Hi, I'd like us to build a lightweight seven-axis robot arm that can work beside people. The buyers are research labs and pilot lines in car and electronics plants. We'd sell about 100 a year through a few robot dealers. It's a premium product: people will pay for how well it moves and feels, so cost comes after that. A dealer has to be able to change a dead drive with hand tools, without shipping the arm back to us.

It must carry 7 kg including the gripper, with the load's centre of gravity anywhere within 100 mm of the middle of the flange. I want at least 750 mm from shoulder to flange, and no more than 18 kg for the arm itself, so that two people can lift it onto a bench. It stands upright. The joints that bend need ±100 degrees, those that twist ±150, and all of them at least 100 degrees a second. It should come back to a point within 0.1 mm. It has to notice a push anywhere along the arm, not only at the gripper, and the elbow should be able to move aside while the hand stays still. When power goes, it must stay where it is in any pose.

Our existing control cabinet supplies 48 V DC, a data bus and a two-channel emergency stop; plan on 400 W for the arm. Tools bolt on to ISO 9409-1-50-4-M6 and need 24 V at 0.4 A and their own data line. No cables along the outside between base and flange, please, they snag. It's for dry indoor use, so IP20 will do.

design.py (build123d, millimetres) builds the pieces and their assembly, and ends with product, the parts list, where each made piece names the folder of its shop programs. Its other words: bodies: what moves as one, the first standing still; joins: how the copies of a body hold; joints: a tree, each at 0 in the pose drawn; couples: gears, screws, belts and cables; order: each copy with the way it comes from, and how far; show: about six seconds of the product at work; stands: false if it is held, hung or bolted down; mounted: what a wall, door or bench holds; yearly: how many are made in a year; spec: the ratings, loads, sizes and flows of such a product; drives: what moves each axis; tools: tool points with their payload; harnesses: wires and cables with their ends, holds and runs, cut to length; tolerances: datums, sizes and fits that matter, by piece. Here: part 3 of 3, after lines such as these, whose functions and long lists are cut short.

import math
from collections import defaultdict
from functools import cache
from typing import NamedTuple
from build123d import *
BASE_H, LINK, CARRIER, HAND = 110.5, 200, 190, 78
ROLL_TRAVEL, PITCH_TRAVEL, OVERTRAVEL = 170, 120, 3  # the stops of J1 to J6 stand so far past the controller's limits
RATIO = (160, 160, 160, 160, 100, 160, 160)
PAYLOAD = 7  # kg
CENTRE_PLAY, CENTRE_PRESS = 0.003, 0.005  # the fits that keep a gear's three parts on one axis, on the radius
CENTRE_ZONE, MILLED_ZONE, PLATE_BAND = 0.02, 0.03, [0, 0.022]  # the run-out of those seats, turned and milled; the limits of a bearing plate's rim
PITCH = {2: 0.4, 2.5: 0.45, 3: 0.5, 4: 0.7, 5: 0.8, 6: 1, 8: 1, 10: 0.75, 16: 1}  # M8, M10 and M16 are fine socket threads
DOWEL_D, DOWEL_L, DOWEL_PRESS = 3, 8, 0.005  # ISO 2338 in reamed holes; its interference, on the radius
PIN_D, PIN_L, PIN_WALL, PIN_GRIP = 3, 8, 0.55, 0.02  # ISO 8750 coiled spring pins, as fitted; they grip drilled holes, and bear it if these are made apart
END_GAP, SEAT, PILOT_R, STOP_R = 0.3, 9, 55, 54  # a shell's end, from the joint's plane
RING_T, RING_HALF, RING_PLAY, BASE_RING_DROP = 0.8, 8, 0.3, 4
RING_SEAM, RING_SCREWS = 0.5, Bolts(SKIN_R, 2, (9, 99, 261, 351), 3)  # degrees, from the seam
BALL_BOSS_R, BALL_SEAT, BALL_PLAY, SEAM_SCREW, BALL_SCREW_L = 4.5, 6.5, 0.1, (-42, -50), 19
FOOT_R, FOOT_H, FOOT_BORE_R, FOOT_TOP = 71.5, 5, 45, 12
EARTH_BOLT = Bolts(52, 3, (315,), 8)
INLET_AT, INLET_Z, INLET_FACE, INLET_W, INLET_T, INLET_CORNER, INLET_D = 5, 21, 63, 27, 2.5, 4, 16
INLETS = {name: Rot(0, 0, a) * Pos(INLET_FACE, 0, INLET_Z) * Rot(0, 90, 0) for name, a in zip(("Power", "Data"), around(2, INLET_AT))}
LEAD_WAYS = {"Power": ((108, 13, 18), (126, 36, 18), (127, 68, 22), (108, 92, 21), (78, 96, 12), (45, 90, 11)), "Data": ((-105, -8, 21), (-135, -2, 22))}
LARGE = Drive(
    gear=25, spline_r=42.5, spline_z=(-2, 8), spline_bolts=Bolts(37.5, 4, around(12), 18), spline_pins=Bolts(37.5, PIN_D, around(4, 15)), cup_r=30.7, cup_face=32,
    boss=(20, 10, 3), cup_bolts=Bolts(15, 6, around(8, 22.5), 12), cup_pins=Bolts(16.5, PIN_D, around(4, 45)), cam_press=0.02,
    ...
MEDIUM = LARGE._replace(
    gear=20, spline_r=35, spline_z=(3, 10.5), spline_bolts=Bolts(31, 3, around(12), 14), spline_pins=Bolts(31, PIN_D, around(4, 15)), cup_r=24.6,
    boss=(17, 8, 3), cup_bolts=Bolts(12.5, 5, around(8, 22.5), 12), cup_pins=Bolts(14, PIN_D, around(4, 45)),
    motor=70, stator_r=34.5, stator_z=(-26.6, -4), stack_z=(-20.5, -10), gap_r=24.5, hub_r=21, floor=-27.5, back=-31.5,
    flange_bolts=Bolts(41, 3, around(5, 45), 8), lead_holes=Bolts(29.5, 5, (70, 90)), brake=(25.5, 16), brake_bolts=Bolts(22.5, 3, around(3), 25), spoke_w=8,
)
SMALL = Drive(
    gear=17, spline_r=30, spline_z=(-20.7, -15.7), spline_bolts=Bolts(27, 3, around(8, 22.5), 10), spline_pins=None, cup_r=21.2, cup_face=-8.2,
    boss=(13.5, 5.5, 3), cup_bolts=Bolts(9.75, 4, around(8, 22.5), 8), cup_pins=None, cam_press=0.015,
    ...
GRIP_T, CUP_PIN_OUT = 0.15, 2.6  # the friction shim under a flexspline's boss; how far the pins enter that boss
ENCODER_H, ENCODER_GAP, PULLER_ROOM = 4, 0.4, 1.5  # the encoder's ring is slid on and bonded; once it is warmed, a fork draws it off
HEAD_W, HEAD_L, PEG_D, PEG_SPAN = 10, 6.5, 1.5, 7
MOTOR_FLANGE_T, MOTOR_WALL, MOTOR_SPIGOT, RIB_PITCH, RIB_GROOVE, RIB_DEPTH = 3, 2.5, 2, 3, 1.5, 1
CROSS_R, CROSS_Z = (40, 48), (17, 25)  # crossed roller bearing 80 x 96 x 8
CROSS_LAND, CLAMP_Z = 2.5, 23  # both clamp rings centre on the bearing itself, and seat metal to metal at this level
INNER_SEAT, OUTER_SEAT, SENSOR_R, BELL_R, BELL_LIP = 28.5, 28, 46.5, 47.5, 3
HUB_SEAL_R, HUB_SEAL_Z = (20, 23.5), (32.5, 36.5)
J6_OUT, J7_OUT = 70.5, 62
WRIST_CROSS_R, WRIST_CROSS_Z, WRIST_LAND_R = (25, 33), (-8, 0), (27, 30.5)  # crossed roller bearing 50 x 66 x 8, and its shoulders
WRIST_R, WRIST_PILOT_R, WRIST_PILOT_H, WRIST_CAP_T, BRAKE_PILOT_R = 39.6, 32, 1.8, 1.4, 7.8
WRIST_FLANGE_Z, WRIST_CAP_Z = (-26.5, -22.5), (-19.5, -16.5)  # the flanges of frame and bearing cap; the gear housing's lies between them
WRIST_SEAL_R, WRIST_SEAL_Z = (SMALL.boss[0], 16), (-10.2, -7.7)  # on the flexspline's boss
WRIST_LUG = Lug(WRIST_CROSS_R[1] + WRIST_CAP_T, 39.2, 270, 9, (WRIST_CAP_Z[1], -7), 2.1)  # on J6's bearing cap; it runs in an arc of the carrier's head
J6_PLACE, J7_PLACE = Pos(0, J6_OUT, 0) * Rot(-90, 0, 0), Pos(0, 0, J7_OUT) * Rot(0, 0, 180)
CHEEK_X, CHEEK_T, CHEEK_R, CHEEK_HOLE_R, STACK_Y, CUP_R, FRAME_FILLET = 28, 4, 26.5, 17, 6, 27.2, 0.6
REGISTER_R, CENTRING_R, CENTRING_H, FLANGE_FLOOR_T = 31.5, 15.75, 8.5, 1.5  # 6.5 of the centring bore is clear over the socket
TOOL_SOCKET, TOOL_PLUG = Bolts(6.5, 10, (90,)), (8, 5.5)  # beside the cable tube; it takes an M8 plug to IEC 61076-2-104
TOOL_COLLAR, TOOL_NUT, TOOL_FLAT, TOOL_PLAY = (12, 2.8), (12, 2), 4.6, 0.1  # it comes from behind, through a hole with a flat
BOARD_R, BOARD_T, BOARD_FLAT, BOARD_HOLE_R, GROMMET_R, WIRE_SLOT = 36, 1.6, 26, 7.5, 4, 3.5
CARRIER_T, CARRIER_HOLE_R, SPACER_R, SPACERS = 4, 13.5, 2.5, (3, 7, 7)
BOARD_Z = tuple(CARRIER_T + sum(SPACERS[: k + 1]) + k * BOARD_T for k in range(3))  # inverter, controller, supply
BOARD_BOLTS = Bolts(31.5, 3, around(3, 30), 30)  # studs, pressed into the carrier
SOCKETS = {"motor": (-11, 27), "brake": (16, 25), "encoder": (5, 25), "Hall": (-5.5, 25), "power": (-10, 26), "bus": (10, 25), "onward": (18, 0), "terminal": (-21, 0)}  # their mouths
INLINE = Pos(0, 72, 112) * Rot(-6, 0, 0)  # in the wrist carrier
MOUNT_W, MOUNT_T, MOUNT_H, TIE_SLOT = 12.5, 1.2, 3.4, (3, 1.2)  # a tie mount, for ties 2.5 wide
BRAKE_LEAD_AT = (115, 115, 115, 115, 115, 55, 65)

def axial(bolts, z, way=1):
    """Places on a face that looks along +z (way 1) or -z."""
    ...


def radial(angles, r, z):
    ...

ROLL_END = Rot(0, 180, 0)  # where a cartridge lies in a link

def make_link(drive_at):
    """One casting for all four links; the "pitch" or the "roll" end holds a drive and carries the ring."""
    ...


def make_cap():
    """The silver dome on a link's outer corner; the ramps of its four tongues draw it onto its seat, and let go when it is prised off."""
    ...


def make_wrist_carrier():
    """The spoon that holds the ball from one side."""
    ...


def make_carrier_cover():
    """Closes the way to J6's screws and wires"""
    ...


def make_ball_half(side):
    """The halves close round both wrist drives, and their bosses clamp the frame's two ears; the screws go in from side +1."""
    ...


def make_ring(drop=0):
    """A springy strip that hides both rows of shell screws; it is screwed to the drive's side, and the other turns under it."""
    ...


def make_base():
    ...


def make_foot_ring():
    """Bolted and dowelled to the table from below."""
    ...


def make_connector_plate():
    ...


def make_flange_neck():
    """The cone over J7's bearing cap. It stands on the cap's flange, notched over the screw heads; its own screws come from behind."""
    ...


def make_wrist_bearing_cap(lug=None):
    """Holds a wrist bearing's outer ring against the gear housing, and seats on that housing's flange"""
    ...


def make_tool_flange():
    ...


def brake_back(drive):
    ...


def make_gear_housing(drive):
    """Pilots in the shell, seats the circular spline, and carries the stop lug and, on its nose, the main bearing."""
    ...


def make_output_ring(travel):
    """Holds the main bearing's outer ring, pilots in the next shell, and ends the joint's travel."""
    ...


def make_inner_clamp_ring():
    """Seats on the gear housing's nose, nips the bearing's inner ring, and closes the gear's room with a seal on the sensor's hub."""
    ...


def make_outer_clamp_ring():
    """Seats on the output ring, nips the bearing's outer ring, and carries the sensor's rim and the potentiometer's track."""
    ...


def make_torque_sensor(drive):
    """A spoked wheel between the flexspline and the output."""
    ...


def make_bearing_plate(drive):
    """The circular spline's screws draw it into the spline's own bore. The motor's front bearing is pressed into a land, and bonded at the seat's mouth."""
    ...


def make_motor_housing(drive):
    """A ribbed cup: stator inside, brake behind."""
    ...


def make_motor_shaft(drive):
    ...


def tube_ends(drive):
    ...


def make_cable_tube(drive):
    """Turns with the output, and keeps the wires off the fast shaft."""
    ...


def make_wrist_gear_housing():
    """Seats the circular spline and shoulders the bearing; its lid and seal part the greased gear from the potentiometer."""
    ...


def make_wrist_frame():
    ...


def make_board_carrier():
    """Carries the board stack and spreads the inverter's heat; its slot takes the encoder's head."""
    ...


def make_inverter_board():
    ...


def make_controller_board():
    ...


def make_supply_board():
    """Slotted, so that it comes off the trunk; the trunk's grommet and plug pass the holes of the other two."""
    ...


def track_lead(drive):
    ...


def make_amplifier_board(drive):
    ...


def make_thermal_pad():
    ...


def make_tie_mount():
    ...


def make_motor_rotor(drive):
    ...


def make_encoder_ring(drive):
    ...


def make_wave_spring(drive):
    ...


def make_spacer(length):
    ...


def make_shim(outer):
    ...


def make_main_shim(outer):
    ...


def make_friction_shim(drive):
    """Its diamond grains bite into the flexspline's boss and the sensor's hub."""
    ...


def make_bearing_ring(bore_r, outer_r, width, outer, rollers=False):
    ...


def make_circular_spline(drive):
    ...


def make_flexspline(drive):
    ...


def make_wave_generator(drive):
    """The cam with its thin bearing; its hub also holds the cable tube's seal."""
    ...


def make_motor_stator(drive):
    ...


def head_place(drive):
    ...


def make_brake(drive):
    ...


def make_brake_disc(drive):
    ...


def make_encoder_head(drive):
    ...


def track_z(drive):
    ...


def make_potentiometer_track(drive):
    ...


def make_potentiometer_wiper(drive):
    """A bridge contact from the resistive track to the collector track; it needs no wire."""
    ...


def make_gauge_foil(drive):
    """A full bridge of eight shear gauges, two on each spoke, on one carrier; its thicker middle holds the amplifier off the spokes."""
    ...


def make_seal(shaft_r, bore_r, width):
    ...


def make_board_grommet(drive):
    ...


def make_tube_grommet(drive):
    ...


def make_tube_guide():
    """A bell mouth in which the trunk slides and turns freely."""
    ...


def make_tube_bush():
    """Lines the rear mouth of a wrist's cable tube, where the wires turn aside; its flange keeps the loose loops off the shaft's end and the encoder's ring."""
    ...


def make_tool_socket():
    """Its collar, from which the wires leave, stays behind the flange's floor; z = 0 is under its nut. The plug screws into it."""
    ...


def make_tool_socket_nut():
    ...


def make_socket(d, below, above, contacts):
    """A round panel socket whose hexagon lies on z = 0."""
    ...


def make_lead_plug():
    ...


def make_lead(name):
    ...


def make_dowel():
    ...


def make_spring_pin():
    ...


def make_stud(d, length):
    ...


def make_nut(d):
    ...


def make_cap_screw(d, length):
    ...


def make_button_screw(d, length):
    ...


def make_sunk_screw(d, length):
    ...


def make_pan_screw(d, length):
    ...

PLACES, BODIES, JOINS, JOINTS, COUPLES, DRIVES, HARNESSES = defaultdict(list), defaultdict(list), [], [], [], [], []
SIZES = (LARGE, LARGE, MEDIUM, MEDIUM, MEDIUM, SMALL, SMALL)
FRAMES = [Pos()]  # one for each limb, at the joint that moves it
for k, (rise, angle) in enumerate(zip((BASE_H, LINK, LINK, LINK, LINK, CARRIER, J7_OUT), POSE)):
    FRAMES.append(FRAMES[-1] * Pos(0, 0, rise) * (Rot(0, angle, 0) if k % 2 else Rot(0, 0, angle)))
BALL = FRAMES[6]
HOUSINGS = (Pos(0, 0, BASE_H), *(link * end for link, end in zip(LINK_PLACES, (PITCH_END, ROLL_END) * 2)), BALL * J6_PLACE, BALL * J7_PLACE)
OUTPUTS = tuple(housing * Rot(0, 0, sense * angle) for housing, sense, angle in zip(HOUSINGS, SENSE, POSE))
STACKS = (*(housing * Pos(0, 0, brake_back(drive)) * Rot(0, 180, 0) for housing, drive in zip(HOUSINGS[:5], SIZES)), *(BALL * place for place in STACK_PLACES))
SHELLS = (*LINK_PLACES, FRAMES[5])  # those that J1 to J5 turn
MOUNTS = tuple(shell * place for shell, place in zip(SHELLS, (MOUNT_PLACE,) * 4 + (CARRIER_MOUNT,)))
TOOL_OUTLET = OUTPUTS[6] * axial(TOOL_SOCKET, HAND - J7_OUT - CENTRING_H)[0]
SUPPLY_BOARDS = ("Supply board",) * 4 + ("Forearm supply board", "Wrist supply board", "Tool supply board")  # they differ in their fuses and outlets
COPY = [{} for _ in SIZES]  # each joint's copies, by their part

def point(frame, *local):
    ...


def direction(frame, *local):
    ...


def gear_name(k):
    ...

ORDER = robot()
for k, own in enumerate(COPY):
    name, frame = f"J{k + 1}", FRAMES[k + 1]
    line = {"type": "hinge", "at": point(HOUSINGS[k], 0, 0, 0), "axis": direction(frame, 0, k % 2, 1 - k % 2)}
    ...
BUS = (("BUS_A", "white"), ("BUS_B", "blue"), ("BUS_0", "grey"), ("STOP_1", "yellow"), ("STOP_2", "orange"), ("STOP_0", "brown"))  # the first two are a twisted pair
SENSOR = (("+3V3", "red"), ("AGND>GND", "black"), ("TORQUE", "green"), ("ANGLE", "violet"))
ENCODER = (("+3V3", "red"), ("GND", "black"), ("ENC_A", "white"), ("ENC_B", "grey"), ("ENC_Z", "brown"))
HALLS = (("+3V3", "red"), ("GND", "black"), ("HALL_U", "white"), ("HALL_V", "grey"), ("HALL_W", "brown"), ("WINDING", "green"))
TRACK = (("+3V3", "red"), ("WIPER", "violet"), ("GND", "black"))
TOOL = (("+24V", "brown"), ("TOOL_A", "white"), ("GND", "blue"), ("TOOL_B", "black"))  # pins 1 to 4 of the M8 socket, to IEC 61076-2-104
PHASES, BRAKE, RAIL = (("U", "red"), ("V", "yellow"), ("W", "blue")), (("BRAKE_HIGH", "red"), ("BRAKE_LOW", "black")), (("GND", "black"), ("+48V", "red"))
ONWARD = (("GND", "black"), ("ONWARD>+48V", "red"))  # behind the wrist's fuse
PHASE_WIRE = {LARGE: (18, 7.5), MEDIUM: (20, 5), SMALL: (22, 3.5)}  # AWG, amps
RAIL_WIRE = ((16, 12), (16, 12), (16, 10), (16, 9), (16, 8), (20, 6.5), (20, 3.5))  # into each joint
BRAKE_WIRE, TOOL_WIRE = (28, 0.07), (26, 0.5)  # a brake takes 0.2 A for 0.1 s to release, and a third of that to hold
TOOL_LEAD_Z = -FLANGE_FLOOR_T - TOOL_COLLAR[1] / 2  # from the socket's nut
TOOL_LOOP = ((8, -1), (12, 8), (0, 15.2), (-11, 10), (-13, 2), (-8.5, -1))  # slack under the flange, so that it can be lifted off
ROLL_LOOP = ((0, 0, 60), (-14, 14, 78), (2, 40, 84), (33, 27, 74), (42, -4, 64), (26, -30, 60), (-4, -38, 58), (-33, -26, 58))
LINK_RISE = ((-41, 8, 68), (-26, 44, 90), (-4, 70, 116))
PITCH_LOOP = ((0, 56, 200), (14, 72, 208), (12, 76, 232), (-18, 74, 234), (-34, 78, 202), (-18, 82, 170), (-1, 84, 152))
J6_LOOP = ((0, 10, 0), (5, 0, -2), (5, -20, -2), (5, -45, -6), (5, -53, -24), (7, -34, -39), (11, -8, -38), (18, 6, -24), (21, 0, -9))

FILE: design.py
J7_LOOP = ((-22, 6, -6), (-13, 10, -14), (-13, 21, -30), (-12, 26, -50), (-10, 8, -63), (-8, -10, -54), (-6, -5, -30), (-3, 1, -8))
# The amplifier's four wires go back from the tie; a dab of silicone holds them beside their plug.
SENSOR_WAYS = (((4, 66, 100), (10, 48, 62), (12, 22, 48)), ((10, -40, 72), (26, -10, 58), (27, 10, 53), (15, 14, 47))) * 2 + (((-36, 22, 54), (-12, 30, 50), (10, 20, 47)),)
SENSOR_DAB_X = 12
# Free lengths of each harness's runs.
FREE = {
    "Power inlet": (80, 60), "Data inlet": (85,),
    "Trunk 1": (22, 22, 140, 21, 500, 34, 39), "Trunk 2": (22, 22, 120, 21, 335, 58, 30, 38), "Trunk 3": (22, 22, 140, 21, 490, 31, 39),
    "Trunk 4": (22, 22, 120, 21, 325, 58, 30, 38), "Trunk 5": (24, 22, 100, 21, 410, 110),
    "Trunk 6": (80, 15, 250, 70, 70, 24, 22, 100, 95, 70, 70), "Trunk 7": (22, 15, 260, 75),
    **{f"J{k + 1} motor": (length,) for k, length in enumerate((44, 44, 50, 50, 50, 105, 65))},
    **{f"J{k + 1} Hall": (length,) for k, length in enumerate((50, 50, 50, 50, 50, 105, 75))},
    **{f"J{k + 1} brake": (length,) for k, length in enumerate((29, 29, 37, 37, 37, 100, 80))},
    **{f"J{k + 1} encoder": (length,) for k, length in enumerate((38, 38, 38, 38, 38, 100, 70))},
    **{f"J{k + 1} potentiometer": (length,) for k, length in enumerate((17, 17, 17, 17, 17, 13, 13))},
}


def wires(nets, start, end, gauge, amps=0.05, first=(1, 1)):
    return [[net, f"{start}.{first[0] + k}", f"{end}.{first[1] + k}", f"AWG{gauge} PTFE flex {colour}", amps] for k, (net, colour) in enumerate(nets)]


def harness(name, after, ends, holds, runs, conductors):
    """runs: for each, where it starts, the points it is led by, where it ends, and its cover."""
    runs = [{"via": [start, length, *points, end]} | ({"cover": cover} if cover else {}) for (start, points, end, cover), length in zip(runs, FREE[name])]
    HARNESSES.append({"name": name, "after": after, "ends": ends, "holds": holds, "runs": runs, "wires": conductors})


def led(frame, *points):
    return [point(frame, *at) for at in points]


def on_axis(frame, z, **how):
    return {**how, "at": point(frame, 0, 0, z), "along": direction(frame, 0, 0, 1)}


def wire_end(copy, by, frame):
    """Wires that leave a unit along the frame's z, side by side along its y."""
    return {"on": copy, "by": by, "at": point(frame, 0, 0, 0), "out": direction(frame, 0, 0, 1), "row": direction(frame, 0, 1, 0)}


def unit_leads(k):
    """Motor and brake to the inverter, Hall sensors and encoder to the controller: each round the flat of the stack."""
    drive, at, own = SIZES[k], HOUSINGS[k], COPY[k]
    head = head_place(drive) * Pos(0, HEAD_L / 2, -ENCODER_H / 2) * Rot(0, 0, 90) * Rot(0, 90, 0)
    phases, halls = axial(drive.lead_holes, drive.stator_z[0], -1)
    leads = {
        "motor": ("stator", phases, "Inverter", "J2", PHASES, PHASE_WIRE[drive], 45),
        "Hall": ("stator", halls, "Controller", "J4", HALLS, (30, 0.02), 36),
        "brake": ("brake", radial([BRAKE_LEAD_AT[k]], drive.brake[0], brake_back(drive) + 4)[0], "Inverter", "J3", BRAKE, BRAKE_WIRE, 40),
        "encoder": ("head", head, "Controller", "J3", ENCODER, (30, 0.02), 38)}
    for name, (unit, outlet, board, ref, nets, size, y) in leads.items():
        x, z = -2 if name == "Hall" else SOCKETS[name][0], BOARD_Z[board == "Controller"]
        way = [(x, max(y - 6, 32), -14)] * (drive is SMALL) + [(x, y, z - 2)]
        ends = {name: wire_end(own[unit], "lead", at * outlet), "plug": {"board": own[board], "ref": ref, "fitted_in_place": unit == "stator"}}
        harness(f"J{k + 1} {name}", own["grommet"], ends, {}, [(name, led(STACKS[k], *way), "plug", "twisted")], wires(nets, name, "plug", *size))


def track_leads(k):
    """A slack bow from the potentiometer on the sensor's rim to the amplifier on its hub."""
    drive, own, root = SIZES[k], COPY[k], OUTPUTS[k] * track_lead(SIZES[k])
    ends = {"track": wire_end(own["track"], "lead", root * Pos(0, 0, track_z(drive)[1])), "plug": {"board": own["amplifier"], "ref": "J3"}}
    harness(f"J{k + 1} potentiometer", own["bush"], ends, {}, [("track", [point(root, 0, 0, drive.sensor_z[1])], "plug", None)], wires(TRACK, "track", "plug", 32, 0.001))


def inlet_plugs(k, **how):
    return {f"power {k + 1}": {"board": COPY[k]["Supply"], "ref": "J2", **how}, f"bus {k + 1}": {"board": COPY[k]["Supply"], "ref": "J3", **how}}


def onward(k, ends, holds, runs):
    """From a supply board's terminal and its onward plug into the grommet at its centre; the last joint has no terminal."""
    n, own, top = k + 1, COPY[k], BOARD_Z[2] + BOARD_T
    if n < 7:
        ends[f"terminal {n}"] = {"board": own["Supply"], "ref": "J5", "out": direction(STACKS[k], 1, 0, 0)}
        runs.append((f"terminal {n}", led(STACKS[k], (-6, 0, top + 9)), f"grommet {n}", None))
    ends[f"out {n}"] = {"board": own["Supply"], "ref": "J4", "fitted_in_place": True}
    holds[f"grommet {n}"] = on_axis(STACKS[k], BOARD_Z[2] + BOARD_T / 2, by=own["grommet"])
    runs.append((f"out {n}", led(STACKS[k], (5, 0, top + 7)), f"grommet {n}", None))


def sensor_branch(k, ends, holds, runs):
    """The branch to the amplifier: in the wrist from the grommet at the front of the cable tube, in the arm back from the tie on the shell's wall."""
    n, own, at, front = k + 1, COPY[k], OUTPUTS[k], tube_ends(SIZES[k])[1]
    ends[f"sensor {n}"] = {"board": own["amplifier"], "ref": "J1", "fitted_in_place": True}
    if SIZES[k] is SMALL:
        holds[f"tube {n}"] = on_axis(at, front - 1, by=own["bush"])
        runs.append((f"tube {n}", led(at, (0, -3, front + 4.5)), f"sensor {n}", None))
    else:
        holds["dab"] = on_axis(at * Pos(SENSOR_DAB_X, 0, front + 1) * Rot(90, 0, 0), 0, by="glue", on=own["amplifier"])
        runs.append((f"fork {n + 1}" if n in (1, 3) else "wall", led(at, *SENSOR_WAYS[k]), "dab", "twisted"))
        runs.append(("dab", led(at, (6, -9, front + 1.5)), f"sensor {n}", None))
    return wires(SENSOR, f"out {n}", f"sensor {n}", 30, 0.02, first=(len(TOOL if k == 6 else BUS) + 1, 1))


def wall_tie(k, **how):
    return on_axis(MOUNTS[k] * Pos(0, 0, MOUNT_H + 2.8) * Rot(90, 0, 0), 0, tie=COPY[k]["mount"], **how)


def arrival(k, start, points, cover, ends, holds, runs):
    """The trunk's way to joint k, where it forks to the supply board's two plugs."""
    n, at, wrist = k + 1, STACKS[k], SIZES[k] is SMALL
    if wrist:
        holds[f"fork {n}"] = on_axis(at * Pos(0, 22, -CHEEK_T - 2) * Rot(-90, 0, 0), 0, tie="Wrist frame-1")
    else:
        holds[f"fork {n}"] = wall_tie(k - 1, after=f"@J{n} cartridge") if k % 2 else on_axis(at * Pos(0, 48), 48)
    ends |= inlet_plugs(k, fitted_in_place=True)
    runs.append((start, points, f"fork {n}", cover))
    for plug in ("power", "bus"):
        x = SOCKETS[plug][0]
        way = [(x / 4, 44, -2), (x / 2, 48, 16)] if wrist else [] if k % 2 else [(0.7 * x, 45, 32)]
        runs.append((f"fork {n}", led(at, *way), f"{plug} {n}", "twisted"))
    rail, bus, pin = ("inline", "inline", 3) if n == 6 else (f"terminal {k}", f"out {k}", 1)
    return wires(RAIL, rail, f"power {n}", *RAIL_WIRE[k]) + wires(BUS, bus, f"bus {n}", 28, first=(pin, 1))


def inline(way, mate):
    """The plug pair in the carrier's neck, where the wrist parts from the arm; it lies loose, and is drawn up to the cover's opening"""
    frame = FRAMES[5] * INLINE
    return {"on": "Wrist carrier-1", "by": "Mini-Fit 2x4", "at": point(frame, 0, 0, 0), "out": direction(frame, 0, 0, way), "row": direction(frame, 1, 0, 0), "mates": mate, "fitted_in_place": True, "after": "@wrist"}


def trunk(k):
    """From joint k's supply board through its cable tube, to its amplifier and on to the next joint or the tool."""
    parts, n = ({}, {}, []), k + 1
    ends, holds, runs = parts
    onward(k, *parts)
    conductors = sensor_branch(k, *parts)
    start = f"grommet {n}"
    if n in (1, 3):
        conductors += arrival(n, start, led(SHELLS[k], *ROLL_LOOP, *LINK_RISE), "braid", *parts)
    elif n in (2, 4):
        holds["wall"] = wall_tie(k, after=f"@J{n + 1} cartridge")
        runs.append((start, led(SHELLS[k], *PITCH_LOOP), "wall", "braid"))
        conductors += arrival(n, "wall", [], "braid", *parts)
    elif n == 5:
        holds["wall"], ends["inline"] = wall_tie(k), inline(-1, "Trunk 6.inline")
        runs.append((start, led(SHELLS[k], *ROLL_LOOP), "wall", "braid"))
        runs.append(("wall", led(SHELLS[k], (-35, 30, 60), (-6, 56, 76)), "inline", "braid"))
        conductors += wires(ONWARD, "terminal 5", "inline", *RAIL_WIRE[5]) + wires(BUS, "out 5", "inline", 28, first=(1, 3))
    else:
        (side,) = radial([135], TOOL_COLLAR[0] / 2, TOOL_LEAD_Z)
        ends["tool"] = wire_end("Tool socket-1", "lead", TOOL_OUTLET * side) | {"pitch": 1, "after": "@flange"}
        runs.append((start, led(BALL, *J7_LOOP), "tube 7", None))
        runs.append(("tube 7", led(OUTPUTS[6] * Pos(0, 0, HAND - J7_OUT - CENTRING_H + TOOL_LEAD_Z), *TOOL_LOOP), "tool", None))
        conductors += wires(TOOL, "out 7", "tool", *TOOL_WIRE)
    harness(f"Trunk {n}", COPY[k]["grommet"], *parts, conductors)


def wrist_trunk():
    """J6's harness comes in by the front of its cable tube, and goes on across the ball to J7."""
    parts = _, _, runs = {"inline": inline(1, "Trunk 5.inline")}, {}, [("inline", led(FRAMES[5], (0, 79, 155), (0, 79.5, 180)), "tube 6", None)]
    conductors = sensor_branch(5, *parts) + arrival(5, "tube 6", led(BALL, *J6_LOOP), None, *parts)
    onward(5, *parts)
    runs.append(("fork 6", led(STACKS[5], (0, 42, 0), (0, 36, 28), (5, 10, 31)), "out 6", "twisted"))
    conductors += arrival(6, "grommet 6", led(BALL, (19, 5, -8), (2, -9, -15), (-15, -5, -11)), "twisted", *parts)
    harness("Trunk 6", COPY[6]["grommet"], *parts, conductors)

def base_leads():
    plugs, (earth,) = inlet_plugs(0, after="@J1 cartridge"), axial(EARTH_BOLT, FOOT_TOP)
    sockets = {name: wire_end(f"{name} socket-1", "lead", inlet * Pos(0, 0, INLET_T - 6) * ROLL_END) | {"pitch": 3 if name == "Power" else 2} for name, inlet in INLETS.items()}
    lug = {"on": "Foot ring-1", "by": "ring M3", "at": point(earth, 0, 0, 0), "out": direction(earth, -1, 0, 0), "row": [0, 0, 1]}
    harness(
        "Power inlet", "Power socket-1", {"socket": sockets["Power"], "plug": plugs["power 1"], "earth": lug}, {},
        [("socket", [[40, 15, 18], [25, 45, 22]], "plug", "twisted"), ("socket", [[35, -5, 17]], "earth", None)],
        [*wires(RAIL, "socket", "plug", *RAIL_WIRE[0]), ["PE", "socket.3", "earth.1", "AWG16 PTFE green-yellow"]])
    harness("Data inlet", "Data socket-1", {"socket": sockets["Data"], "plug": plugs["bus 1"]}, {}, [("socket", [[-42, 8, 19], [-25, 40, 22]], "plug", "twisted")], wires(BUS, "socket", "plug", 28))


base_leads()
for k in range(7):
    unit_leads(k)
    track_leads(k)
for k in (0, 1, 2, 3, 4, 6):
    trunk(k)
wrist_trunk()

# ================================================================ pieces
ORANGE, SILVER, BLACK, BARE, STEEL = "#f25a08 paint", "#c4c4c9 paint", "#121214 paint", "aluminium", "steel"
AL7075, AL6061, CAST = "aluminium 7075-T6", "aluminium 6061-T6", "aluminium A356"  # the castings are heat-treated to T6 before machining
MADE = {
    (CAST, ORANGE): ("Link with pitch drive", "Link with roll drive", "Wrist carrier"),
    (CAST, BARE): ("Wrist frame",),
    (AL6061, ORANGE): ("Base",),
    (AL6061, BARE): ("Foot ring", "Connector plate", "Motor housing 85", "Motor housing 70", "Board carrier", "Cable tube 85", "Cable tube 70", "Cable tube 50"),
    (AL7075, BARE): (
        "Gear housing 25", "Gear housing 20", "Wrist gear housing", "Roll output ring", "Pitch output ring", "Inner clamp ring", "Outer clamp ring",
        "Wrist bearing cap", "Flange bearing cap",
        *(f"{piece} {drive.gear}" for piece in ("Torque sensor", "Bearing plate") for drive in (LARGE, MEDIUM, SMALL))),
    (AL7075, "#121214 anodised aluminium"): ("Flange neck",),
    (AL7075, "#161c34 anodised aluminium"): ("Tool flange",),
    ("alloy steel 42CrMo4", STEEL): ("Motor shaft 85", "Motor shaft 70", "Motor shaft 50"),
    ("aluminium 5052-H32", BARE): ("Joint ring", "Base joint ring"),
    ("PC-ABS", SILVER): ("Cap",),
    ("PA12", SILVER): ("Carrier cover",),
    ("PA12", BLACK): ("Ball cover upper half", "Ball cover lower half"),
    ("FR4", "green plastic"): ("Inverter board", "Controller board", *SUPPLY_BOARDS, "Amplifier board", "Wrist amplifier board"),
}
PIECES = {name: {"folder": name.lower().replace(" ", "_"), "material": material, "finish": finish} for (material, finish), names in MADE.items() for name in names}


def buy(name, what, grams, material=STEEL, finish=None, **more):
    PIECES[name] = {"bought": what, "grams": grams, "material": material, "finish": finish or material, **more}


def thread(male, d, start, end):
    return [{"male": male, "d": d, "pitch": PITCH[d], "from": [0, 0, start], "to": [0, 0, end]}]


for k, cup, grams in ((0, "cup, pin holes", (190, 56, 174)), (2, "cup, pin holes", (125, 38, 117)), (4, "cup, pin holes", (125, 38, 117)), (5, "short cup made to order", (45, 20, 35))):
    for part, mass in zip(("Circular spline", "Flexspline", "Wave generator"), grams):
        buy(f"{part} {gear_name(k)}", f"strain wave gear set, size {SIZES[k].gear}, ratio {RATIO[k]}, {cup}, hollow wave generator", mass)
for drive, stack, torque, holds, grams in ((LARGE, 13, 1.4, 2.4, (285, 70, 290, 20)), (MEDIUM, 10, 0.74, 1, (180, 40, 150, 10)), (SMALL, 8, 0.3, 0.2, (70, 16, 52, 3))):
    motor = f"frameless brushless motor ILM {drive.motor}x{stack:02d}, 48 V, {torque} N m, with Hall sensors and thermistor"
    brake = f"spring-applied brake {2 * drive.brake[0]:g} x {drive.brake[1]}, 48 V to release and 16 V to hold, {holds} N m"
    buy(f"Motor stator {drive.motor}", motor, grams[0], finish="copper")
    buy(f"Motor rotor {drive.motor}", motor, grams[1], finish="blackened steel")
    buy(f"Brake {drive.motor}", brake, grams[2], finish="blackened steel")
    buy(f"Brake disc {drive.motor}", brake, grams[3])
for ring, share in (("inner", 0.45), ("outer", 0.55)):
    buy(f"Crossed roller bearing {ring} ring", "crossed roller bearing RA8008UU, 80 x 96 x 8", 110 * share)
    buy(f"Wrist bearing {ring} ring", "crossed roller bearing RA5008UU, 50 x 66 x 8", 80 * share)
    buy(f"Bearing 6701 {ring} ring", "sealed ball bearing 6701 C3, 12 x 18 x 4", 3 * share)
    PIECES[f"Bearing 6803 {ring} ring"] = {"bought": "BEARING 6803"}  # the sealed kind with more play, 2RS C3
for kind, drive in (("Encoder", LARGE), ("Wrist encoder", SMALL)):
    buy(f"{kind} ring", f"multipole magnet ring {2 * drive.encoder_r:g} mm on a steel hub, for an incremental encoder", 1.3 if drive is SMALL else 4, finish="blackened steel")
    buy(f"{kind} head", "magnetoresistive incremental encoder head, 3.3 V", 1, "PBT-GF30", "black plastic")
for first, size in (("P", "79"), ("Wrist p", "45")):
    buy(f"{first}otentiometer track", f"conductive plastic potentiometer track {size} mm with wires, 5 kOhm", 3 if first == "P" else 0.6, "FR4", "black plastic")
    buy(f"{first}otentiometer wiper", f"bridge wiper for a potentiometer of {size} mm", 0.3, "phosphor bronze", "brass", flexible=True)
for name in ("Strain gauge bridge", "Wrist strain gauge bridge"):
    buy(name, "strain gauge full bridge on polyimide foil, 8 grids, 700 Ohm", 0.3, "PET", "#c88a28 plastic")
for drive in (LARGE, SMALL):
    buy(f"Wave spring {2 * drive.bearing[1]:g}", f"wave washer for a bearing of {2 * drive.bearing[1]:g} mm", 0.4, "spring steel", STEEL, flexible=True)
for gap in set(SPACERS):
    buy(f"Spacer {gap}", f"spacer 5 x 3.2 x {gap}", round(0.032 * gap, 1), BARE)
buy("Output seal", "shaft seal 40 x 47 x 4 NBR", 3, "rubber NBR", "black rubber")
buy("Tube seal", "shaft seal 12 x 16 x 3 FKM", 0.5, "rubber FKM", "black rubber")
buy("Wrist output seal", "shaft seal 27 x 32 x 2.5 NBR", 0.8, "rubber NBR", "black rubber")
buy("Wrist tube seal", "shaft seal 8 x 11 x 2.5 FKM", 0.2, "rubber FKM", "black rubber")
buy("Inner shim", "laminated shim ring 50 x 54 x 0.3", 0.8)
buy("Outer shim", "laminated shim ring 61 x 66 x 0.3", 1.2)
buy("Main inner shim", "laminated shim ring 80 x 85 x 0.3", 1.5)
buy("Main outer shim", "laminated shim ring 91 x 96 x 0.3", 1.7)
for drive, grams in ((LARGE, 0.7), (MEDIUM, 0.5), (SMALL, 0.3)):
    buy(f"Friction shim {drive.gear}", f"diamond-coated steel friction shim {2 * drive.boss[0] - 1:g} x {GRIP_T}, coefficient 0.5", grams)
buy("Spring pin", f"coiled spring pin ISO 8750 {PIN_D} x {PIN_L}", 0.27, "spring steel", STEEL)
buy("Tube bush", "flanged PTFE wire bush for a bore of 6, flange 15", 0.3, "PTFE", "white plastic")
buy("Board grommet", "cable grommet 5 x 8 x 1.6", 0.25, "rubber", "black rubber")
buy("Wrist board grommet", "cable grommet 4 x 8 x 1.6", 0.3, "rubber", "black rubber")
buy("Tube guide", "bell-mouthed acetal wire bush for a bore of 10", 0.35, "acetal (POM)", "white plastic")
buy("Wrist tube grommet", "cable plug grommet 4 x 6", 0.1, "rubber", "black rubber")
# A tie mount is bedded on the curved cast wall in gap-filling structural methacrylate
buy("Tie mount", "bond-on cable tie mount 12.5 x 12.5, for structural adhesive", 0.3, "PA6", "white plastic")
buy("Thermal pad", "self-adhesive silicone thermal pad 11 x 22, 3 W/mK", 2, "silicone", "#8fa6c4 plastic")
# The tool socket's nut and the two sockets of the base are set with thread lock
buy("Tool socket", "rear-mounted M8 panel socket with side wires, 4 pins, 30 V 4 A", 3, "brass", "chrome",
    threads=thread(True, TOOL_SOCKET.d, -FLANGE_FLOOR_T, TOOL_NUT[1]) + thread(False, TOOL_PLUG[0], TOOL_NUT[1], TOOL_NUT[1] - TOOL_PLUG[1]))
buy("Tool socket nut", "panel nut M10 x 0.75, 12 across flats", 0.8, "brass", "chrome", threads=thread(False, TOOL_SOCKET.d, 0, TOOL_NUT[1]))
for name, contacts in (("Power", "3 pins, 48 V 16 A"), ("Data", "6 pins, screen on the shell")):
    lead = f"{name.lower()} lead in corrugated conduit NW 17, with M16 plug"
    buy(f"{name} socket", f"M16 panel socket with wires, {contacts}", 18, "brass", "chrome", threads=thread(True, INLET_D, 0, -6) + thread(True, INLET_D, 2, 9))
    buy(f"{name} plug", lead, 25, "brass", "nickel", threads=thread(False, INLET_D, INLET_T + 2, INLET_T + 10))
    buy(f"{name} lead", lead, 25 * len(LEAD_WAYS[name]) // 2, "PA6", "black plastic")
PIECES["Wrist cover screw"], PIECES["Ring screw, thread lock"] = {"bought": f"TAPPING 2.9x{BALL_SCREW_L}"}, {"bought": "ISO7045 M2x3"}
PIECES["Dowel"] = {"bought": f"ISO2338 {DOWEL_D}x{DOWEL_L}"}
PIECES["Board stud"], PIECES["Board nut, thread lock"] = {"bought": f"STUD M{BOARD_BOLTS.d}x{BOARD_BOLTS.length}"}, {"bought": f"ISO4032 M{BOARD_BOLTS.d}"}
for name in PLACES:
    if " screw M" in name:
        kind, _, size = name.split(",")[0].split()
        PIECES[name] = {"bought": {"Cap": "ISO4762", "Button": "ISO7380", "Sunk": "ISO10642"}[kind] + " " + size}
for name in ("Joint ring", "Base joint ring"):
    PIECES[name]["flexible"] = True


def centring(*seats, places=(Pos(),), zone=CENTRE_ZONE):
    """Seats (r, z, fit) by which a gear's three parts and its motor are centred."""
    return {"features": [{"at": point(place, r, 0, z), "size": size, "position": zone} for place in places for r, z, size in seats]}


TOLERANCES = {
    "Outer clamp ring": centring((CROSS_R[1], CLAMP_Z + 1, "JS6"), (SENSOR_R, LARGE.sensor_z[0] + 1, "JS6")),
    "Wrist frame": centring((WRIST_PILOT_R, WRIST_FLANGE_Z[1] - 1, "JS7"), places=(J6_PLACE, J7_PLACE), zone=MILLED_ZONE),
    "Wrist gear housing": centring(
        (SMALL.spline_r, SMALL.spline_z[0], "H6"), (WRIST_CROSS_R[1] - CENTRE_PLAY, WRIST_CAP_Z[1], "js6"), (WRIST_PILOT_R - CENTRE_PLAY, WRIST_FLANGE_Z[1] - 1, "js6")),
    **{name: centring((WRIST_CROSS_R[1], WRIST_CROSS_Z[0], "JS6")) for name in ("Wrist bearing cap", "Flange bearing cap")}}
for drive in (LARGE, MEDIUM, SMALL):
    rim_r, plate = WRIST_CROSS_R[0] if drive is SMALL else SENSOR_R, drive.spline_z[0] - 1
    TOLERANCES[f"Bearing plate {drive.gear}"] = centring((drive.spline_r + CENTRE_PRESS, plate, PLATE_BAND), (drive.bearing[1] - CENTRE_PRESS, plate - 1, "JS6"))
    TOLERANCES[f"Torque sensor {drive.gear}"] = centring((rim_r - CENTRE_PLAY, drive.sensor_z[0] + 1, "js6"), (drive.boss[1] - CENTRE_PLAY, drive.cup_face - 1, "js6"))
for drive in (LARGE, MEDIUM):
    pilot = drive.spline_r + MOTOR_SPIGOT
    TOLERANCES[f"Gear housing {drive.gear}"] = centring((drive.spline_r, drive.spline_z[0], "H6"), (CROSS_R[0] - CENTRE_PLAY, CROSS_Z[0] + 1, "js6"), (pilot, 1 - SEAT, "JS6"))
    TOLERANCES[f"Motor housing {drive.motor}"] = centring((pilot - CENTRE_PLAY, 1 - SEAT, "js6"), (drive.bearing[1], drive.floor - 1, "H6"))


def copies(name, piece):
    return [place * piece for place in PLACES[name]]


if __name__ == "__main__":
    assembly = Compound(children=[
        *copies("Foot ring", make_foot_ring()),  # Foot ring
        *copies("Base", make_base()),  # Base
        *copies("Connector plate", make_connector_plate()),  # Connector plate
        *copies("Link with pitch drive", make_link("pitch")),  # Link with pitch drive
        *copies("Link with roll drive", make_link("roll")),  # Link with roll drive
        *copies("Cap", make_cap()),  # Cap
        *copies("Wrist carrier", make_wrist_carrier()),  # Wrist carrier
        *copies("Carrier cover", make_carrier_cover()),  # Carrier cover
        *copies("Base joint ring", make_ring(BASE_RING_DROP)),  # Base joint ring
        *copies("Joint ring", make_ring()),  # Joint ring
        *copies("Ball cover upper half", make_ball_half(-1)),  # Ball cover upper half
        *copies("Ball cover lower half", make_ball_half(1)),  # Ball cover lower half
        *copies("Flange neck", make_flange_neck()),  # Flange neck
        *copies("Tool flange", make_tool_flange()),  # Tool flange
        *copies("Wrist frame", make_wrist_frame()),  # Wrist frame
        *copies("Wrist gear housing", make_wrist_gear_housing()),  # Wrist gear housing
        *copies("Wrist bearing cap", make_wrist_bearing_cap(WRIST_LUG)),  # Wrist bearing cap
        *copies("Flange bearing cap", make_wrist_bearing_cap()),  # Flange bearing cap
        *copies("Gear housing 25", make_gear_housing(LARGE)),  # Gear housing 25
        *copies("Gear housing 20", make_gear_housing(MEDIUM)),  # Gear housing 20
        *copies("Motor housing 85", make_motor_housing(LARGE)),  # Motor housing 85
        *copies("Motor housing 70", make_motor_housing(MEDIUM)),  # Motor housing 70
        *copies("Torque sensor 25", make_torque_sensor(LARGE)),  # Torque sensor 25
        *copies("Torque sensor 20", make_torque_sensor(MEDIUM)),  # Torque sensor 20
        *copies("Torque sensor 17", make_torque_sensor(SMALL)),  # Torque sensor 17
        *copies("Bearing plate 25", make_bearing_plate(LARGE)),  # Bearing plate 25
        *copies("Bearing plate 20", make_bearing_plate(MEDIUM)),  # Bearing plate 20
        *copies("Bearing plate 17", make_bearing_plate(SMALL)),  # Bearing plate 17
        *copies("Motor shaft 85", make_motor_shaft(LARGE)),  # Motor shaft 85
        *copies("Motor shaft 70", make_motor_shaft(MEDIUM)),  # Motor shaft 70
        *copies("Motor shaft 50", make_motor_shaft(SMALL)),  # Motor shaft 50
        *copies("Cable tube 85", make_cable_tube(LARGE)),  # Cable tube 85
        *copies("Cable tube 70", make_cable_tube(MEDIUM)),  # Cable tube 70
        *copies("Cable tube 50", make_cable_tube(SMALL)),  # Cable tube 50
        *copies("Roll output ring", make_output_ring(ROLL_TRAVEL)),  # Roll output ring
        *copies("Pitch output ring", make_output_ring(PITCH_TRAVEL)),  # Pitch output ring
        *copies("Inner clamp ring", make_inner_clamp_ring()),  # Inner clamp ring
        *copies("Outer clamp ring", make_outer_clamp_ring()),  # Outer clamp ring
        *copies("Board carrier", make_board_carrier()),  # Board carrier
        *copies("Inverter board", make_inverter_board()),  # Inverter board
        *copies("Controller board", make_controller_board()),  # Controller board
        *copies("Supply board", make_supply_board()),  # Supply board
        *copies("Forearm supply board", make_supply_board()),  # Forearm supply board
        *copies("Wrist supply board", make_supply_board()),  # Wrist supply board
        *copies("Tool supply board", make_supply_board()),  # Tool supply board
        *copies("Amplifier board", make_amplifier_board(LARGE)),  # Amplifier board
        *copies("Wrist amplifier board", make_amplifier_board(SMALL)),  # Wrist amplifier board
        *copies("Strain gauge bridge", make_gauge_foil(LARGE)),  # Strain gauge bridge
        *copies("Wrist strain gauge bridge", make_gauge_foil(SMALL)),  # Wrist strain gauge bridge
        *copies("Potentiometer track", make_potentiometer_track(LARGE)),  # Potentiometer track
        *copies("Wrist potentiometer track", make_potentiometer_track(SMALL)),  # Wrist potentiometer track
        *copies("Potentiometer wiper", make_potentiometer_wiper(LARGE)),  # Potentiometer wiper
        *copies("Wrist potentiometer wiper", make_potentiometer_wiper(SMALL)),  # Wrist potentiometer wiper
        *copies("Encoder head", make_encoder_head(LARGE)),  # Encoder head
        *copies("Wrist encoder head", make_encoder_head(SMALL)),  # Wrist encoder head
        *copies("Encoder ring", make_encoder_ring(LARGE)),  # Encoder ring
        *copies("Wrist encoder ring", make_encoder_ring(SMALL)),  # Wrist encoder ring
        *copies("Circular spline 25 ratio 160", make_circular_spline(LARGE)),  # Circular spline 25 ratio 160
        *copies("Circular spline 20 ratio 160", make_circular_spline(MEDIUM)),  # Circular spline 20 ratio 160
        *copies("Circular spline 20 ratio 100", make_circular_spline(MEDIUM)),  # Circular spline 20 ratio 100
        *copies("Circular spline 17 ratio 160", make_circular_spline(SMALL)),  # Circular spline 17 ratio 160
        *copies("Flexspline 25 ratio 160", make_flexspline(LARGE)),  # Flexspline 25 ratio 160
        *copies("Flexspline 20 ratio 160", make_flexspline(MEDIUM)),  # Flexspline 20 ratio 160
        *copies("Flexspline 20 ratio 100", make_flexspline(MEDIUM)),  # Flexspline 20 ratio 100
        *copies("Flexspline 17 ratio 160", make_flexspline(SMALL)),  # Flexspline 17 ratio 160
        *copies("Wave generator 25 ratio 160", make_wave_generator(LARGE)),  # Wave generator 25 ratio 160
        *copies("Wave generator 20 ratio 160", make_wave_generator(MEDIUM)),  # Wave generator 20 ratio 160
        *copies("Wave generator 20 ratio 100", make_wave_generator(MEDIUM)),  # Wave generator 20 ratio 100
        *copies("Wave generator 17 ratio 160", make_wave_generator(SMALL)),  # Wave generator 17 ratio 160
        *copies("Motor stator 85", make_motor_stator(LARGE)),  # Motor stator 85
        *copies("Motor stator 70", make_motor_stator(MEDIUM)),  # Motor stator 70
        *copies("Motor stator 50", make_motor_stator(SMALL)),  # Motor stator 50
        *copies("Motor rotor 85", make_motor_rotor(LARGE)),  # Motor rotor 85
        *copies("Motor rotor 70", make_motor_rotor(MEDIUM)),  # Motor rotor 70
        *copies("Motor rotor 50", make_motor_rotor(SMALL)),  # Motor rotor 50
        *copies("Brake 85", make_brake(LARGE)),  # Brake 85
        *copies("Brake 70", make_brake(MEDIUM)),  # Brake 70
        *copies("Brake 50", make_brake(SMALL)),  # Brake 50
        *copies("Brake disc 85", make_brake_disc(LARGE)),  # Brake disc 85
        *copies("Brake disc 70", make_brake_disc(MEDIUM)),  # Brake disc 70
        *copies("Brake disc 50", make_brake_disc(SMALL)),  # Brake disc 50
        *copies("Crossed roller bearing inner ring", make_bearing_ring(*CROSS_R, CROSS_Z[1] - CROSS_Z[0], outer=False, rollers=True)),  # Crossed roller bearing inner ring
        *copies("Wrist bearing inner ring", make_bearing_ring(*WRIST_CROSS_R, -WRIST_CROSS_Z[0], outer=False, rollers=True)),  # Wrist bearing inner ring
        *copies("Bearing 6803 inner ring", make_bearing_ring(*LARGE.bearing, outer=False)),  # Bearing 6803 inner ring
        *copies("Bearing 6701 inner ring", make_bearing_ring(*SMALL.bearing, outer=False)),  # Bearing 6701 inner ring
        *copies("Crossed roller bearing outer ring", make_bearing_ring(*CROSS_R, CROSS_Z[1] - CROSS_Z[0], outer=True, rollers=True)),  # Crossed roller bearing outer ring
        *copies("Wrist bearing outer ring", make_bearing_ring(*WRIST_CROSS_R, -WRIST_CROSS_Z[0], outer=True, rollers=True)),  # Wrist bearing outer ring
        *copies("Bearing 6803 outer ring", make_bearing_ring(*LARGE.bearing, outer=True)),  # Bearing 6803 outer ring
        *copies("Bearing 6701 outer ring", make_bearing_ring(*SMALL.bearing, outer=True)),  # Bearing 6701 outer ring
        *copies("Wave spring 26", make_wave_spring(LARGE)),  # Wave spring 26
        *copies("Wave spring 18", make_wave_spring(SMALL)),  # Wave spring 18
        *copies("Output seal", make_seal(*HUB_SEAL_R, HUB_SEAL_Z[1] - HUB_SEAL_Z[0])),  # Output seal
        *copies("Wrist output seal", make_seal(*WRIST_SEAL_R, WRIST_SEAL_Z[1] - WRIST_SEAL_Z[0])),  # Wrist output seal
        *copies("Tube seal", make_seal(LARGE.tube_r, *LARGE.tube_seal)),  # Tube seal
        *copies("Wrist tube seal", make_seal(SMALL.tube_r, *SMALL.tube_seal)),  # Wrist tube seal
        *copies("Inner shim", make_shim(outer=False)),  # Inner shim
        *copies("Outer shim", make_shim(outer=True)),  # Outer shim
        *copies("Main inner shim", make_main_shim(outer=False)),  # Main inner shim
        *copies("Main outer shim", make_main_shim(outer=True)),  # Main outer shim
        *copies("Friction shim 25", make_friction_shim(LARGE)),  # Friction shim 25
        *copies("Friction shim 20", make_friction_shim(MEDIUM)),  # Friction shim 20
        *copies("Friction shim 17", make_friction_shim(SMALL)),  # Friction shim 17
        *copies("Spacer 3", make_spacer(SPACERS[0])),  # Spacer 3
        *copies("Spacer 7", make_spacer(SPACERS[1])),  # Spacer 7
        *copies("Thermal pad", make_thermal_pad()),  # Thermal pad
        *copies("Tie mount", make_tie_mount()),  # Tie mount
        *copies("Board grommet", make_board_grommet(LARGE)),  # Board grommet
        *copies("Wrist board grommet", make_board_grommet(SMALL)),  # Wrist board grommet
        *copies("Tube bush", make_tube_bush()),  # Tube bush
        *copies("Tube guide", make_tube_guide()),  # Tube guide
        *copies("Wrist tube grommet", make_tube_grommet(SMALL)),  # Wrist tube grommet
        *copies("Power socket", make_socket(INLET_D, 6, 9, contacts=3)),  # Power socket
        *copies("Data socket", make_socket(INLET_D, 6, 9, contacts=6)),  # Data socket
        *copies("Tool socket", make_tool_socket()),  # Tool socket
        *copies("Tool socket nut", make_tool_socket_nut()),  # Tool socket nut
        *copies("Power plug", make_lead_plug()),  # Power plug
        *copies("Power lead", make_lead("Power")),  # Power lead
        *copies("Data plug", make_lead_plug()),  # Data plug
        *copies("Data lead", make_lead("Data")),  # Data lead
        *copies("Dowel", make_dowel()),  # Dowel
        *copies("Spring pin", make_spring_pin()),  # Spring pin
        *copies("Board stud", make_stud(BOARD_BOLTS.d, BOARD_BOLTS.length)),  # Board stud
        *copies("Board nut, thread lock", make_nut(BOARD_BOLTS.d)),  # Board nut, thread lock
        *copies("Wrist cover screw", make_pan_screw(2.9, BALL_SCREW_L)),  # Wrist cover screw
        *copies("Ring screw, thread lock", make_pan_screw(RING_SCREWS.d, RING_SCREWS.length)),  # Ring screw, thread lock
        *copies("Button screw M2.5x6, thread lock", make_button_screw(2.5, 6)),  # Button screw M2.5x6, thread lock
        *copies("Button screw M3x10, thread lock", make_button_screw(3, 10)),  # Button screw M3x10, thread lock
        *copies("Button screw M3x12, thread lock", make_button_screw(3, 12)),  # Button screw M3x12, thread lock
        *copies("Cap screw M2.5x10, thread lock", make_cap_screw(2.5, 10)),  # Cap screw M2.5x10, thread lock
        *copies("Cap screw M2.5x16, thread lock", make_cap_screw(2.5, 16)),  # Cap screw M2.5x16, thread lock
        *copies("Cap screw M2x12, thread lock", make_cap_screw(2, 12)),  # Cap screw M2x12, thread lock
        *copies("Cap screw M3x10, thread lock", make_cap_screw(3, 10)),  # Cap screw M3x10, thread lock
        *copies("Cap screw M3x12, thread lock", make_cap_screw(3, 12)),  # Cap screw M3x12, thread lock
        *copies("Cap screw M3x14, thread lock", make_cap_screw(3, 14)),  # Cap screw M3x14, thread lock
        *copies("Cap screw M3x8, thread lock", make_cap_screw(3, 8)),  # Cap screw M3x8, thread lock
        *copies("Cap screw M4x18, thread lock", make_cap_screw(4, 18)),  # Cap screw M4x18, thread lock
        *copies("Cap screw M4x8, thread lock", make_cap_screw(4, 8)),  # Cap screw M4x8, thread lock
        *copies("Cap screw M5x12, thread lock", make_cap_screw(5, 12)),  # Cap screw M5x12, thread lock
        *copies("Cap screw M6x12, thread lock", make_cap_screw(6, 12)),  # Cap screw M6x12, thread lock
        *copies("Sunk screw M3x25, thread lock", make_sunk_screw(3, 25)),  # Sunk screw M3x25, thread lock
        *copies("Sunk screw M3x8, thread lock", make_sunk_screw(3, 8)),  # Sunk screw M3x8, thread lock
        *copies("Sunk screw M4x12, thread lock", make_sunk_screw(4, 12)),  # Sunk screw M4x12, thread lock
    ])

product = {
    "name": "Seven-axis lightweight robot arm",
    "yearly": 100,
    "pieces": PIECES,
    "bodies": dict(BODIES),
    "joins": JOINS,
    "joints": JOINTS,
    "couples": COUPLES,
    "drives": DRIVES,
    "tools": [{"on": "Tool flange-1", "at": point(BALL, 0, 0, HAND), "payload_kg": PAYLOAD}],
    # Supply: 48 V DC from the cabinet, whose breaker passes 12 A lasting and 15 A for seconds, by the power socket and the trunk from board to board.
    # Each supply board fuses its own joint, J1 to J5 with 10 A and J6 and J7 with 4 A; J5's also fuses the thinner trunk of the wrist with 7 A.
    # Each supply board makes 5 V, 0.4 A, from which the controller makes 3.3 V; each inverter makes 12 V, 0.1 A for its gates.
    # J7's supply board makes 24 V, 0.5 A for the tool, fused with 0.75 A, and gives the tool a bus of its own.
    # Each motor and brake has its own lead to its inverter; Hall sensors, winding thermistor and motor encoder go to the controller.
    # Each brake is fused with 0.375 A, and once released is held at 16 V by pulsing its switch: 1.1 W.
    # Gauge bridge and potentiometer go to the amplifier, whose four wires run back through the cable tube; both take the converter's own 3.3 V.
    # The trunk carries the bus and two stop channels of 24 V from the button on the pendant. Either alone opens both ends of each brake's coil,
    # which then empties against the 48 V rail. About 30 ms later, with the brake closed, the first shuts the bridge's drivers and the second their supply.
    # No processor can override them.
    "harnesses": HARNESSES,
    "order": ORDER,
    "tolerances": TOLERANCES,
    "show": [
        {"move": {"J1": -20, "J2": 22, "J3": 15, "J4": 18, "J5": -49, "J6": 4}, "seconds": 1.3},
        {"move": {"J2": -10, "J4": 8, "J6": 46, "J7": -90}, "seconds": 1},
        {"move": {"J1": 90, "J2": 15, "J4": 28, "J6": 1}, "seconds": 1.6},
        {"move": {"J7": 100}, "seconds": 1.7},
        {"move": {"J1": 40, "J2": -35, "J3": -60, "J4": -40, "J5": 50, "J6": -70}, "seconds": 1.4},
        {"move": {f"J{k + 1}": 0 for k in range(7)}, "seconds": 1.3},
    ],
    "stands": False,
    "mounted": ["Foot ring-1"],
    "spec": {"grams": 16000, "volts": 48, "watts": 400, "ip": 20, "mates": [["Tool flange-1", "PCD 50"]]},
}
